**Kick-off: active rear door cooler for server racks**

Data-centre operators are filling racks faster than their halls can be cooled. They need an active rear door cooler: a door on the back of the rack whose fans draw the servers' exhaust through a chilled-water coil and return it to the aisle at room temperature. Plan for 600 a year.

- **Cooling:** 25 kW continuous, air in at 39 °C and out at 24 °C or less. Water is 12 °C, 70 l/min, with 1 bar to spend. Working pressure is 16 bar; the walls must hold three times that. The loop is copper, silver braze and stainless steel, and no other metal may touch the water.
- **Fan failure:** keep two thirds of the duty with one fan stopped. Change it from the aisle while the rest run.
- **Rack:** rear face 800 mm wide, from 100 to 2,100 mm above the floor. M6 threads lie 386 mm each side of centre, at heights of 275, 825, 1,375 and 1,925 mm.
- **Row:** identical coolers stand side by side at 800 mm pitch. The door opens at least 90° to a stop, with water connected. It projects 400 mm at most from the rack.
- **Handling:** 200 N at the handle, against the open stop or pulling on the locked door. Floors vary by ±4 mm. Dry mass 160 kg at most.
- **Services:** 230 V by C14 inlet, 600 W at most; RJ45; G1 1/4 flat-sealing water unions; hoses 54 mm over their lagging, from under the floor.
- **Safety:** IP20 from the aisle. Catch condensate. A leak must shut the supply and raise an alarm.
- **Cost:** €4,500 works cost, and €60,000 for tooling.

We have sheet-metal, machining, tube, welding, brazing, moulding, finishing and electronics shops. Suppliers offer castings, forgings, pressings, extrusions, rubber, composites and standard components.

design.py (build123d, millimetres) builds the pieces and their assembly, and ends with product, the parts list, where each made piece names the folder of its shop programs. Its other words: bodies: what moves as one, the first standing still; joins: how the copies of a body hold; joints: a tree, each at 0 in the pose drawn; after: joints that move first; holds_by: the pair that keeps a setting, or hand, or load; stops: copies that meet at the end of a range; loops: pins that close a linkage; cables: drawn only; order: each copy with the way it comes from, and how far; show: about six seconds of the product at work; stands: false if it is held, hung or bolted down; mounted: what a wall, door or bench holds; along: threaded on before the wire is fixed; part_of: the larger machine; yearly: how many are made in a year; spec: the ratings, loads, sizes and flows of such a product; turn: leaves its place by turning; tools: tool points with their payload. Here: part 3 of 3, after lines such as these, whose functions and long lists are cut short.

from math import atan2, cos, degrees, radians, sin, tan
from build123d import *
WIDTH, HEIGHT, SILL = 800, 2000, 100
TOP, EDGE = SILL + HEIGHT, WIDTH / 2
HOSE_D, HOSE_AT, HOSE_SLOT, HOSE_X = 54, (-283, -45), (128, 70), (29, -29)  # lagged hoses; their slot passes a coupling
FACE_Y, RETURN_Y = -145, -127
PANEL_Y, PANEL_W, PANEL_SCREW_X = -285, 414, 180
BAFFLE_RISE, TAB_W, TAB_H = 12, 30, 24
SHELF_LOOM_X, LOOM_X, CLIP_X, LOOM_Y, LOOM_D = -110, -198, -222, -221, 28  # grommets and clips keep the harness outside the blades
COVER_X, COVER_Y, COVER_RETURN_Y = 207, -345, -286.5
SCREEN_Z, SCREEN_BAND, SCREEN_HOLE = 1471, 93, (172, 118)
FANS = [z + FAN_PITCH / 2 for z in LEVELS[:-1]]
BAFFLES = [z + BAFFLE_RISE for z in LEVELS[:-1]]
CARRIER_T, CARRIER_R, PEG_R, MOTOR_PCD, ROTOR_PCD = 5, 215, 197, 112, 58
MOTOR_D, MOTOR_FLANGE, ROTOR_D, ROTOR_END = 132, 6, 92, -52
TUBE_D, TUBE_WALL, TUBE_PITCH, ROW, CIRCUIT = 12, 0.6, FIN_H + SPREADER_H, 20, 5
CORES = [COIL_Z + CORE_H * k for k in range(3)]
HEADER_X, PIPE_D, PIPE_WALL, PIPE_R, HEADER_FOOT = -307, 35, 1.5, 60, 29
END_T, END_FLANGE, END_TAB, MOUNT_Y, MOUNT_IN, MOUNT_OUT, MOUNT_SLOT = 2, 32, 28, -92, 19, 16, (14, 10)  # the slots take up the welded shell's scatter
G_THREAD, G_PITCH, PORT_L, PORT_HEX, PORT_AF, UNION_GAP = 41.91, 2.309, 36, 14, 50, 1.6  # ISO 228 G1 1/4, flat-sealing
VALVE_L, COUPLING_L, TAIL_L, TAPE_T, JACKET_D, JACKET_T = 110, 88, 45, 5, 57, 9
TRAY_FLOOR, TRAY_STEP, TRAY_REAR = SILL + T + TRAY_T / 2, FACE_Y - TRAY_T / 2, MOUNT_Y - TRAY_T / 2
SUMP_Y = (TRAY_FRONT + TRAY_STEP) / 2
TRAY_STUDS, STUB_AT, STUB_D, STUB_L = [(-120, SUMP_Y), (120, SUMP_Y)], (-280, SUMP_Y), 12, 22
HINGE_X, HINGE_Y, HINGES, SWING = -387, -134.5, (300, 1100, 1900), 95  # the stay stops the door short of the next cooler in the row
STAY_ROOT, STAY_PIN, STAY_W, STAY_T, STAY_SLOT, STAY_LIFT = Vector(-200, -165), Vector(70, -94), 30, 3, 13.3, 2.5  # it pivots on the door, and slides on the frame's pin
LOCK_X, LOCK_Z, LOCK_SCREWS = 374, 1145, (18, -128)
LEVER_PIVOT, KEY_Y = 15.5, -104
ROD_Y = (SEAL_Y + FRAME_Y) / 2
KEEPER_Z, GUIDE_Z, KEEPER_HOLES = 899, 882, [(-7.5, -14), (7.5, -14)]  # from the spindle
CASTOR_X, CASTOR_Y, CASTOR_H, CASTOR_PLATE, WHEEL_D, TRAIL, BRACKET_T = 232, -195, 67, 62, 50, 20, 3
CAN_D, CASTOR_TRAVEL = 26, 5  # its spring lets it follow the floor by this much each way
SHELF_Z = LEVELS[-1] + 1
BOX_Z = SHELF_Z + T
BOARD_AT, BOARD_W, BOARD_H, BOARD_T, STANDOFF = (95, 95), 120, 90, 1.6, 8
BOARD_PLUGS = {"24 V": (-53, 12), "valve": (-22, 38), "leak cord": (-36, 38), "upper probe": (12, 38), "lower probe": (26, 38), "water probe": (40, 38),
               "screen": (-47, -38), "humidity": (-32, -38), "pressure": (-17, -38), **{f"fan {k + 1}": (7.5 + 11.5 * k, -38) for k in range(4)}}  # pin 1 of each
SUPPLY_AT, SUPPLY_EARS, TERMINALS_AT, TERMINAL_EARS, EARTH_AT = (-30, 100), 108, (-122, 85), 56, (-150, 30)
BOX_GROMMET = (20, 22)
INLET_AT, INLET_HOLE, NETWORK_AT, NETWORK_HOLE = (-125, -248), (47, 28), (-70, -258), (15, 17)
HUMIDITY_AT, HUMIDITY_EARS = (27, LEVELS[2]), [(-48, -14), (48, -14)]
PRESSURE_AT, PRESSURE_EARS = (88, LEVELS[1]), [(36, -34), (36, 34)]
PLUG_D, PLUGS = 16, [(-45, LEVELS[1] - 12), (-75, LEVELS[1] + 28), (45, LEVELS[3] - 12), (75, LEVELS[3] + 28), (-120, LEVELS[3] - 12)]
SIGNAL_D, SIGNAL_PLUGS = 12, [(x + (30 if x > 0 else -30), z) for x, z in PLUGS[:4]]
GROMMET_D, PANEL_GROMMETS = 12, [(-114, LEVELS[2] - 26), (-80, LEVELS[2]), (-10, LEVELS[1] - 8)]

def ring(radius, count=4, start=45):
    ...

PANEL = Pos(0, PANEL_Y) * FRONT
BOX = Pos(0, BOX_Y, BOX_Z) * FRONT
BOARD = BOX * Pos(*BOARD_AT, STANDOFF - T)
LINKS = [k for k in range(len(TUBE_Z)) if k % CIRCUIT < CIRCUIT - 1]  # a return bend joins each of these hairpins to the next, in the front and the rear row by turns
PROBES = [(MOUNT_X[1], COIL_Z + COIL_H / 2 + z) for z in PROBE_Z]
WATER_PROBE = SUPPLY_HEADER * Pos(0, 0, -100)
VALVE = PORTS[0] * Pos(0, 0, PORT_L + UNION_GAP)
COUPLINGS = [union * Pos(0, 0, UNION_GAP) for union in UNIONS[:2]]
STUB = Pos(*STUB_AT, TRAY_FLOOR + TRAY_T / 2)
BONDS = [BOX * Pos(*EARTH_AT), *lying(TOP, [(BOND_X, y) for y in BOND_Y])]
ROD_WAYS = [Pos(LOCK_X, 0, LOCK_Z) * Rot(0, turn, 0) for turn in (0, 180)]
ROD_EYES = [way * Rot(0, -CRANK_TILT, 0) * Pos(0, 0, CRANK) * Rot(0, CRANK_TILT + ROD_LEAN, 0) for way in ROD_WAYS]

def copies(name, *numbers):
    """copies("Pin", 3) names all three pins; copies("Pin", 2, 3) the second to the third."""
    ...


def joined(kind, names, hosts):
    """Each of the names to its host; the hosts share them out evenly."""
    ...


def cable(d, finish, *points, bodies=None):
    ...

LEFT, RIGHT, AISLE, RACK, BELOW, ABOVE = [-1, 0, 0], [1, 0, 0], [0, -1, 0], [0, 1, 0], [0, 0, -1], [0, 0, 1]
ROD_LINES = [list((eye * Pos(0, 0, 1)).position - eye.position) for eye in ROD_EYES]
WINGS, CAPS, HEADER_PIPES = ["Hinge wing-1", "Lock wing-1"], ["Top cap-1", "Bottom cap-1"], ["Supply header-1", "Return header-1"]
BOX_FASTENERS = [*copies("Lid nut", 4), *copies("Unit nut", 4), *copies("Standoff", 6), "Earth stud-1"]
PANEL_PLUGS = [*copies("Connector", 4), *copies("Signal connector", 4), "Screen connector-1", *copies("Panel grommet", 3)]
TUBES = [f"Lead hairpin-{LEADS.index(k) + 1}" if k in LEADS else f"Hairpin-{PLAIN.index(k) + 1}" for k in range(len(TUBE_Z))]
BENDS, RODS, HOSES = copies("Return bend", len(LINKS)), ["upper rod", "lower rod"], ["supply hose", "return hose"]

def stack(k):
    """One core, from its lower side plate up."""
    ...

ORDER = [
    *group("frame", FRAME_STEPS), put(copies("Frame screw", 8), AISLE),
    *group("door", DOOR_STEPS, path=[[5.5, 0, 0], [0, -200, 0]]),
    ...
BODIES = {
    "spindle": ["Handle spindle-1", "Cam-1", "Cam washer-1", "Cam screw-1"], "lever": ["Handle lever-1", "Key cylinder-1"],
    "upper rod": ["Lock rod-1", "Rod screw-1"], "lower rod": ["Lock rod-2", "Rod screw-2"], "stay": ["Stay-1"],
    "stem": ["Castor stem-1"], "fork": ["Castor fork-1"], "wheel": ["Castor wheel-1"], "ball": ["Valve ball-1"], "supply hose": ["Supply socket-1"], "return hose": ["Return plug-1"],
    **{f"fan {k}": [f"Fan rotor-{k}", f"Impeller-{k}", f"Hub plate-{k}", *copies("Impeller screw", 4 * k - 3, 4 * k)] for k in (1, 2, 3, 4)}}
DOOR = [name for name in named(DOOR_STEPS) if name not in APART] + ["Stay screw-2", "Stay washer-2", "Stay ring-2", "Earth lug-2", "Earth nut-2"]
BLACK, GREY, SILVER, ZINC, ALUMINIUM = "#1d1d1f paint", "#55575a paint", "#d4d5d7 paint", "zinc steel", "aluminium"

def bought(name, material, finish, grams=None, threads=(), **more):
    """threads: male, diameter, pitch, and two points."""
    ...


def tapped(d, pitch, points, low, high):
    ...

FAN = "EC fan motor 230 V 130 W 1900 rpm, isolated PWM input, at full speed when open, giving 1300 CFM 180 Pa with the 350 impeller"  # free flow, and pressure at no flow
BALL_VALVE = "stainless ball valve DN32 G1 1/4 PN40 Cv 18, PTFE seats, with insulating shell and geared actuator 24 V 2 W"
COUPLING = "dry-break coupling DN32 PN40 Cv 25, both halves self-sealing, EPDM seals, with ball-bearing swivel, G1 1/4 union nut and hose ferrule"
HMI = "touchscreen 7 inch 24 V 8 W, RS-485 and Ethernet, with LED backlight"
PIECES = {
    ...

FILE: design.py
    "Return bend": bought("copper return bend with sockets for 12 tube, 37 centres", "copper", "copper"), "Header cap": bought("copper end cap 35", "copper", "copper"),
    **{f"{line} lagging": bought("self-adhesive insulating foam tape 50 x 5", "foam", "black foam") for line in ("Supply", "Return")},
    "Coupling jacket": bought("insulating foam sleeve 57 x 9 with hook-and-loop strap", "foam", "black foam"),
    "Strip lagging": bought("self-adhesive insulating foam tape 40 x 5", "foam", "black foam"),
    "Valve cap": bought("self-adhesive insulating foam cap for an 11 mm service valve", "foam", "black foam"),

    "Drain hose": bought("drain hose 12 x 16 with spring clip", "rubber EPDM", "black rubber"),
    "Union gasket": bought("flat gasket G1 1/4, 38.5 x 32 x 2", "rubber EPDM", "black rubber"),
    "Control valve": bought(BALL_VALVE, "stainless steel 316", "stainless steel", 1900, [(False, G_THREAD, G_PITCH, [0, 0, -14], [0, 0, 0]), (True, G_THREAD, G_PITCH, [0, 0, VALVE_L], [0, 0, VALVE_L - 17])]),
    "Valve ball": bought(BALL_VALVE, "stainless steel 316", "stainless steel"), "Valve shell": bought(BALL_VALVE, "foam", "black foam"),
    **{name: bought(COUPLING, "stainless steel 316", "stainless steel", threads=[(False, G_THREAD, G_PITCH, [0, 0, -14], [0, 0, 0])]) for name in ("Supply plug", "Return socket")},
    **{name: bought(COUPLING, "stainless steel 316", "stainless steel") for name in ("Supply socket", "Return plug")},
    "Water probe": bought("pipe temperature probe NTC 10k, self-adhesive", "PA6", "black plastic"),
    "Air probe": bought("air temperature probe NTC 10k on a bracket", "stainless steel 304", "stainless steel"),
    "Fan motor": bought(FAN, "aluminium", "#d9dadc paint", 1400), "Fan rotor": bought(FAN, "steel", "black paint", 900, tapped(5, 0.8, ring(ROTOR_PCD / 2), ROTOR_END + 12, ROTOR_END)),
    "Connector": bought("panel connector L, N, PE, 250 V 10 A, with its plug", "PA6 V0", "black plastic"),
    "Signal connector": bought("panel connector, 3 poles, 30 V, with its plug", "PA6 V0", "black plastic"),
    "Screen connector": bought("panel connector, 8 poles, 30 V, keyed against the fans' plugs, with its plug", "PA6 V0", "black plastic"),
    "Humidity sensor": bought("humidity and temperature sensor 24 V 0.5 W, 0-10 V", "PC", "white plastic", 110),
    "Pressure sensor": bought("differential pressure sensor 50 Pa, 24 V 1 W, 0-10 V", "PC", "#e6e2e4 plastic", 130),
    "Power supply": bought("enclosed power supply 230 V to 24 V 35 W", "aluminium", ALUMINIUM, 230),
    "Terminal block": bought("covered terminal block L, N, PE, 250 V 16 A, with five branch fuses T1.6 A", "PA6 V0", "grey plastic", 70),
    "Earth lug": bought("toothed ring terminal M6", "copper", "tin"),
    "Mains inlet": bought("C14 inlet 250 V 10 A with switch, 6.3 A fuse and cord latch", "PA6 V0", "black plastic", 35),
    "Network socket": bought("RJ45 panel coupler", "PC V0", "black plastic"),
    "Touchscreen": bought(HMI, "PC-ABS V0", "#1b2a45 plastic", 500), "Screen glass": bought(HMI, "glass", "#bfe0f5 plastic"), "Screen clamp": bought(HMI, "steel", ZINC)}
PIECES["Foot plate"]["folder"] = PIECES["Stay plate"]["folder"] = PIECES["Eye plate"]["folder"] = "nut_plate"
PIECES["Frame screw"]["hosted"] = True
PIECES["Tray nut"] |= {"material": "stainless steel 420", "finish": "stainless steel"}  # hardened, to clinch in stainless sheet


def on(place, *points):
    return [(place * Pos(*p)).position for p in points]


def from_board(plug, pin=0):
    x, y = BOARD_PLUGS[plug]
    return on(BOARD, (x, y - pin, BOARD_T), (x, y - pin, 25))


def down_loom(k, x, z, end=18):
    """From the control box down the k-th place of the loom to the back of the fan panel."""
    dx, dy = ring(7.5, 13)[k]
    stops = [(at, h) for at, h in LOOM_STOPS if h > z + 10]
    drop = [(at + dx, LOOM_Y + dy, h) for at, h in stops + [(LOOM_X, z + 25)] * (stops[-1][1] > z + 50)]
    return [(SHELF_LOOM_X + dx, LOOM_Y - 20, BOX_Z + 35), *drop, (LOOM_X + 25, LOOM_Y + 7, z), (x - 20, LOOM_Y + 7, z), (x, PANEL_Y + 36, z), (x, PANEL_Y + end, z)]


def fan_cables(k):
    """Mains, and set-point with tacho: each has its own lead, connector and cable."""
    (x, z), (signal_x, _), way = PLUGS[k], SIGNAL_PLUGS[k], 1 if k % 2 == 0 else -1
    mains, signal = [[(dx, FANS[k] + way * r, h) for r, h in ((52, 37), (72, 34), (105, 13), (185, 12))] for dx in (0, signal_x / 12)]
    return [cable(6, "black rubber", *on(PANEL, *mains, (x / 2, z, 14), (x * (1 - 9.5 / abs(x)), z, 14))),
            cable(4, "black rubber", *on(PANEL, *signal, (x, z - way * 20, 14), (signal_x, z - way * 7.5, 14))),
            cable(6, "grey plastic", *on(TERMINALS, (8 * k - 12, -14, 24), (8 * k - 12, -25, 42)), *down_loom(k, x, z)),
            cable(4, "grey plastic", *from_board(f"fan {k + 1}"), *down_loom(4 + k, signal_x, z))]


def to_rack_side(plug, *points):
    return cable(4, "grey plastic", *from_board(plug), *BOX_EXIT, *points)


def hose(k, body):
    tail, (x, y) = on(COUPLINGS[k], *[(0, 0, COUPLING_L + z) for z in (10, TAIL_L + 60)]), HOSE_AT
    return cable(HOSE_D, "black rubber", *tail, *[(x + HOSE_X[k], y, SILL + z) for z in (60, -2)], bodies=[body, body, "frame", "frame"])


LOOM_STOPS = [*[(SHELF_LOOM_X, SHELF_Z + dz) for dz in (14, 0, -14)], (LOOM_X, SHELF_Z - 70), *[stop for k in (3, 2, 1) for stop in ((CLIP_X, FANS[k]), (LOOM_X, BAFFLES[k]))]]
SCREEN_LOOP = [(0, 0, 22), (-14, -18, 32), (-30, -120, 24), (-15, -170, 26), (2, -120, 30), (12, -18, 38)]  # slack to take the cover off
TERMINALS, SUPPLY, INLET = BOX * Pos(*TERMINALS_AT), BOX * Pos(*SUPPLY_AT), Pos(*INLET_AT, TOP)
BOX_EXIT = [*on(BOX * Pos(*BOX_GROMMET), (8, 12, 40), (0, 0, 12), (0, 0, -12)), *[(20, MOUNT_Y + dy, SHELF_Z + TAB_H + 10) for dy in (-15, 10)]]
PROBE_BACKS = [(x - 12, MOUNT_Y + END_T + 7, z + 5) for x, z in PROBES]
LEAK_CORD = [(-80, -78, 1860), (-90, -78, 1700), (-185, -70, 1634), (-255, -80, 1650), (-285, -78, 1740), (-284, -84, 1600), (-282, -86, 300), (-282, -98, 180), (-282, -125, 150),
             *[(x, SUMP_Y, TRAY_FLOOR + z) for x, z in ((-262, 10), (-200, 4), (300, 4))]]
PRESSURE_TUBE = [(38, 566), (-1, 553), (-58, 543), (-101, 551), (-121, 593), (-121, 666), (-134, 733), (-119, 892), (-124, 959)]
CABLES = [
    # Mains: live and neutral from the inlet's fuse and switch to the terminals; earth by its own stud
    *[cable(2.5, colour, *on(INLET, (x, 0, -30), (x, 0, -45)), *on(TERMINALS, (x, 22, 40), (x, 14, 24))) for x, colour in ((-2, "brown plastic"), (10, "blue plastic"))],
    cable(2.5, "green-yellow plastic", *on(INLET, (-16, 0, -30), (-20, 0, -60)), *on(BONDS[0], (0, 30, 25), (0, 14, 1))),
    cable(2.5, "green-yellow plastic", *on(BONDS[0], (0, 12, 1), (5, 25, 30)), *on(TERMINALS, (-14, 0, 36), (-14, 0, 24))),
    cable(4, "green-yellow plastic", *on(BONDS[1], (0, 14, 1), (-12, 28, 4), (-84, 28, 4)), *on(BONDS[2], (-70, -10, 4), (-30, 35, 4), (0, 14, 1)), bodies=["door"] * 3 + ["frame"] * 3),
    cable(6, "grey plastic", *on(TERMINALS, (14, 0, 24), (25, 0, 42)), *on(SUPPLY, (-34, -30, 42), (-30, -35, 30))),
    *[cable(2, colour, *on(SUPPLY, (30, 8 - pin, 30), (36, 8 - pin, 40)), *from_board("24 V", pin)[::-1]) for pin, colour in ((0, "red plastic"), (5, "black plastic"))],
    cable(2.5, "green-yellow plastic", *on(SUPPLY, (30, -2, 30), (10, -40, 45)), *on(BONDS[0], (20, 20, 35), (0, 13, 1))),  # earths the 24 V circuit's 0 V
    # Each fan and the 24 V supply has its own branch fuse; a lead's cores are drawn as one
    *[lead for k in range(4) for lead in fan_cables(k)],
    # Screen, network, sensors and valve; the ties that hold their leads are left out
    cable(4, "grey plastic", *from_board("screen"), *down_loom(8, PLUGS[4][0] - 3, PLUGS[4][1])),
    cable(5, "blue plastic", (*NETWORK_AT, TOP - 30), (*NETWORK_AT, TOP - 90), *down_loom(9, PLUGS[4][0] + 3, PLUGS[4][1])),
    cable(6, "black rubber", *on(PANEL * Pos(*PLUGS[4]), *SCREEN_LOOP), *on(PANEL, (-SCREEN_HOLE[0] / 2 + 0.5, PLUGS[4][1], 40))),
    cable(4, "grey plastic", *from_board("humidity"), *down_loom(10, *PANEL_GROMMETS[1], 0), *on(PANEL * Pos(*HUMIDITY_AT), (-98, 4, 15), (-66, 6, 17))),
    cable(4, "black rubber", *from_board("pressure"), *down_loom(11, *PANEL_GROMMETS[2], 0), *on(PANEL * Pos(*PRESSURE_AT), (-85, 10, 16), (-54, 20, 17))),
    cable(5, "#d8c8d0 plastic", *on(PANEL, *[(x, z, 17) for x, z in PRESSURE_TUBE], (*PANEL_GROMMETS[0], 12)), *down_loom(12, *PANEL_GROMMETS[0], 0)[::-1], *BOX_EXIT),  # the tube that senses the rack's pressure, drawn as a cable
    *[to_rack_side(plug, (back[0] - 40, back[1], SHELF_Z + 20), (back[0] + dx, back[1] + 2, SHELF_Z - 80), (back[0] + dx, back[1] + 2, back[2] + 40), back)
      for plug, back, dx in zip(("upper probe", "lower probe"), PROBE_BACKS, (0, 25))],
    to_rack_side("water probe", (-200, MOUNT_Y + 12, SHELF_Z + 32), (-283, MOUNT_Y + 2, SHELF_Z + 20), *on(WATER_PROBE, (6, PIPE_D / 2 + 8, 50), (0, PIPE_D / 2 + 4, 0))),
    to_rack_side("valve", (-70, -60, SHELF_Z), *on(VALVE, (110, 0, -12), (90, 0, 15))),
    # The leak cord passes the mouths of both jackets, and lies along the sump; when it is wet, the controller shuts the supply valve and raises an alarm
    cable(4, "orange plastic", *from_board("leak cord"), *BOX_EXIT, *LEAK_CORD),
    # Lagged, braided stainless hoses that burst above 100 bar hang from their swivels, so that they only bend. They slide in the grommet,
    # and go on under the floor, as the drain hose does; all three are drawn as cables
    *[hose(k, body) for k, body in enumerate(HOSES)],
    cable(STUB_D + 4, "black rubber", *on(STUB, (0, 0, -STUB_L - 4), (0, 12, -42)), (HOSE_AT[0], HOSE_AT[1] - 45, 52), (HOSE_AT[0], HOSE_AT[1] - 25, 45), bodies=["door", "door", "frame", "frame"])]

product = {
    "name": "Active rear door cooler", "yearly": 600, "part_of": "server rack", "stands": False, "mounted": ["Hinge upright-1", "Lock upright-1", *copies("Frame screw", 8)], "pieces": PIECES,
    "bodies": {"frame": [], "door": DOOR, **BODIES},
    "joins": [
        # TIG and MIG stitches on the frame, the shell, the cover and the fan panel; full seams on the hinges and the tray; resistance welds on the guards and the weld nuts
        *[[rail_, post, "weld"] for rail_ in ("Top rail-1", "Bottom rail-1") for post in ("Hinge upright-1", "Lock upright-1")],
        *joined("weld", copies("Foot plate", 2), "Bottom rail-1"), *joined("weld", copies("Foot plate", 2), ["Hinge upright-1", "Lock upright-1"]), *joined("weld", copies("Foot nut", 2), copies("Foot plate", 2)),
        *joined("weld", copies("Stay plate", 2), ["Top rail-1", "Top cap-1"]), *joined("weld", copies("Stay nut", 2), copies("Stay plate", 2)), *joined("weld", copies("Hinge block", 3), copies("Hinge leaf", 3)),
        *joined("weld", copies("Eye plate", 2), "Top cap-1"), *joined("weld", copies("Eye plate", 2), WINGS), *joined("weld", copies("Eye nut", 2), copies("Eye plate", 2)),
        *[[plate, wing_, "weld"] for plate in [*CAPS, "Shelf-1", *copies("Baffle", 4)] for wing_ in WINGS], *joined("weld", ["Shelf-1", "Top cap-1"], "Control box-1"),
        *joined("weld", copies("Hinge sleeve", 6), "Hinge upright-1"),  # each on a pin through the upright's hole
        *joined("weld", copies("Hinge lug", 6), "Hinge wing-1"), *joined("weld", copies("Rod guide", 2), "Lock wing-1"), ["Castor bracket-1", "Bottom cap-1", "weld"],
        *joined("weld", copies("Cover cap", 2), "Cover-1"), *joined("weld", copies("Inlet ring", 4), "Fan panel-1"), *joined("weld", copies("Fan guard", 4), copies("Fan carrier", 4)),
        *joined("weld", [*copies("Tray end", 2), *copies("Tray stud", 2), "Drain stub-1"], "Condensate tray-1"),
        # The cores go through the furnace as clamped stacks; then the end plates are TIG welded on, and the hairpins expanded
        *[[*pair, "braze"] for k in range(len(CORES)) for pair in zip(stack(k), stack(k)[1:])],
        *[[spreader, plate, "weld"] for spreader in copies("Spreader", len(TUBES))[::4] for plate in copies("End plate", 2)],
        *joined("crimp", TUBES, copies("Spreader", len(TUBES))),
        *[[bend, TUBES[k + up], "solder"] for bend, k in zip(BENDS, LINKS) for up in (0, 1)],
        *joined("solder", TUBES[::CIRCUIT] + TUBES[CIRCUIT - 1::CIRCUIT], HEADER_PIPES), ["Drain valve-1", "Supply header-1", "solder"],
        *[join for name in ("Header cap", "Water port", "Vent valve") for join in joined("solder", copies(name, 2), HEADER_PIPES)],
        *joined("glue", ["Supply lagging-1", "Return lagging-1"], HEADER_PIPES), ["Water probe-1", "Supply header-1", "glue"],
        *joined("glue", copies("Strip lagging", 4), copies("End plate", 2)), *joined("glue", copies("Valve cap", 2), ["Vent valve-1", "Drain valve-1"]),  # each on the valve's own screw cap, and comes off with it
        *joined("clamp", [*copies("Coupling jacket", 2), "Drain hose-1"], ["Supply plug-1", "Return socket-1", "Drain stub-1"]),
        # Nuts, studs, pegs, the retainers of captive screws and bushes are pressed in, and the stay's rings on
        ["Earth stud-3", "Top rail-1", "press"], *joined("press", ["Earth stud-2", *copies("Cover nut", 2)], "Top cap-1"), *joined("press", copies("Cover peg", 4), CAPS[::-1]),
        *joined("press", copies("Castor nut", 4), "Castor bracket-1"), *joined("press", copies("Tray nut", 2), "Condensate tray-1"),
        *joined("press", copies("Shelf nut", 4), "Shelf-1"), *joined("press", copies("Probe nut", 2), "End plate-2"), *joined("press", copies("Fan peg", 8), "Fan panel-1"),
        *joined("press", copies("Fan screw", 16), copies("Fan carrier", 4)), *joined("press", copies("Cover screw", 2), "Cover cap-2"),
        *joined("press", copies("Baffle nut", 10), copies("Baffle", 4) + ["Shelf-1"]), *joined("press", copies("Panel nut", 20), "Fan panel-1"), *joined("press", copies("Keeper nut", 4), copies("Keeper", 2)),
        *joined("press", BOX_FASTENERS, "Control box-1"), *joined("press", copies("Hinge bush", 3), copies("Hinge block", 3)), *joined("press", copies("Stay ring", 2), copies("Stay screw", 2)),
        *joined("glue", copies("Side gasket", 2), WINGS), *joined("glue", copies("Coil gasket", 2), WINGS), *joined("glue", copies("End gasket", 2), CAPS[::-1]),
        *joined("glue", copies("Cable clip", 3), "Hinge wing-1"), ["Rim cap-1", "Lock upright-1", "glue"], *joined("glue", copies("Tie mount", 2), ["Top cap-1", "Top rail-1"]),
        *joined("snap", copies("Hinge clip", 3), copies("Hinge pin", 3)), ["Hose grommet-1", "Bottom rail-1", "snap"],
        *joined("snap", copies("Loom grommet", 5), [*copies("Baffle", 2, 4), "Shelf-1", "Control box-1"]),
        *joined("snap", PANEL_PLUGS, "Fan panel-1"), *joined("snap", ["Mains inlet-1", "Network socket-1"], "Top cap-1")],
    # The handle's own stops end "turn" and "lift", and its catch holds the lever down; the actuator's stops end "valve"; they are not drawn
    "joints": [
        {"name": "door", "type": "hinge", "on": "frame", "moves": "door", "at": [HINGE_X, HINGE_Y, HINGES[1]], "axis": BELOW, "range": [0, SWING], "after": {"lift": 30, "turn": 90}},
        {"name": "stay", "type": "hinge", "on": "door", "moves": "stay", "at": [STAY_ROOT.X, STAY_ROOT.Y, TOP], "axis": BELOW},
        {"name": "turn", "type": "hinge", "on": "door", "moves": "spindle", "at": [LOCK_X, FACE_Y, LOCK_Z], "axis": AISLE, "range": [0, 90], "after": {"lift": 30}},
        {"name": "lift", "type": "hinge", "on": "spindle", "moves": "lever", "at": [LOCK_X, FACE_Y - LEVER_PIVOT, LOCK_Z], "axis": LEFT, "range": [0, 30]},
        *[{"name": rod, "type": "hinge", "on": "spindle", "moves": rod, "at": list((eye * Pos(0, ROD_Y)).position), "axis": AISLE} for rod, eye in zip(RODS, ROD_EYES)],
        *[{"name": body, "type": "hinge", "on": "door", "moves": body, "at": list((at * Pos(0, 0, COUPLING_L / 2)).position), "axis": ABOVE} for body, at in zip(HOSES, COUPLINGS)],
        {"name": "castor", "type": "slide", "on": "door", "moves": "stem", "at": [CASTOR_X, CASTOR_Y, CASTOR_H], "axis": ABOVE, "range": [-CASTOR_TRAVEL, CASTOR_TRAVEL], "holds_by": "load"},
        {"name": "swivel", "type": "hinge", "on": "stem", "moves": "fork", "at": [CASTOR_X, CASTOR_Y, CASTOR_H - 13], "axis": ABOVE},
        {"name": "wheel", "type": "hinge", "on": "fork", "moves": "wheel", "at": [CASTOR_X, CASTOR_Y - TRAIL, WHEEL_D / 2], "axis": RIGHT},
        {"name": "valve", "type": "hinge", "on": "door", "moves": "ball", "at": list((VALVE * Pos(0, 0, VALVE_L / 2)).position), "axis": RIGHT, "range": [0, 90], "holds_by": ["Valve ball-1", "Control valve-1"]},
        *[{"name": f"fan {k + 1}", "type": "hinge", "on": "door", "moves": f"fan {k + 1}", "at": [0, PANEL_Y, z], "axis": RACK} for k, z in enumerate(FANS)]],
    "loops": [
        {"between": ["stay", "frame"], "type": "slot", "at": [STAY_PIN.X, STAY_PIN.Y, TOP + 3], "axis": ABOVE, "along": list((STAY_PIN - STAY_ROOT).normalized())},
        *[{"between": [rod, "door"], "type": "slot", "at": list((way * Pos(0, ROD_Y, GUIDE_Z)).position), "axis": AISLE, "along": line} for rod, way, line in zip(RODS, ROD_WAYS, ROD_LINES)]],
    "stops": [{"joint": "door", "at": SWING, "between": ["Stay screw-1", "Stay-1"]},
              *[{"joint": "castor", "at": end, "between": ["Castor stem-1", "Castor plate-1"]} for end in (-CASTOR_TRAVEL, CASTOR_TRAVEL)]],

    "cables": CABLES, "order": ORDER,
    "show": [{"move": {f"fan {k}": 1080 for k in (1, 2, 3, 4)}, "light": True, "seconds": 2, "steady": True},
             {"move": {"lift": 30}, "seconds": 0.5}, {"move": {"turn": 90}, "seconds": 0.7}, {"move": dict.fromkeys(["door", *HOSES], SWING), "seconds": 2}, {"move": {"valve": 90}, "seconds": 0.8}],

    "spec": {
        "size": [WIDTH, -COVER_Y, TOP], "grams": 141000, "volts": 230, "watts": 530, "ip": 20, "rpm": 1900,
        "mates": [["Water port-1", "G1 1/4"], ["Water port-2", "G1 1/4"], ["Mains inlet-1", "C14"], ["Network socket-1", "RJ45 jack"]],
        # The whole door hangs from a hoist by two eye bolts in its top, and is only steered by its handle, once couplings, cords and braid are parted.
        # Undone, the hinge screws stay in their sleeves, and the stay's screw in the stay.
        # In service only a fan is changed, after two captive screws of the cover and four of its own
        "swap": {"pull": AISLE, "grip": "Handle lever-1", "release": "turn", "tools": True, "undo": [*copies("Hinge screw", 6), "Stay screw-2"]},
        # The air gives the heat up to the water: "rise" is its fall across the coil
        "air": {"in": RACK, "watts": 30000, "rise": 15, "inlet": 39}, "loop": {"of": "water", "lpm": 70, "bar": 16, "inlet": 12, "drop_bar": 1},
        "flows": [{"of": "water", "bar": 16, "lpm": 70, **{end: list((at * Pos(0, 0, COUPLING_L + TAIL_L - 5)).position) for end, at in zip(("in", "out"), COUPLINGS)},
                   "open": {"valve": 0}, "shut": {"valve": 90}}],
        "loads": [{"joint": "door", "newtons": 200}, *[{"in": name, "bar": 16} for name in (*HEADER_PIPES, "Hairpin-1", "Water port-1")]]}}
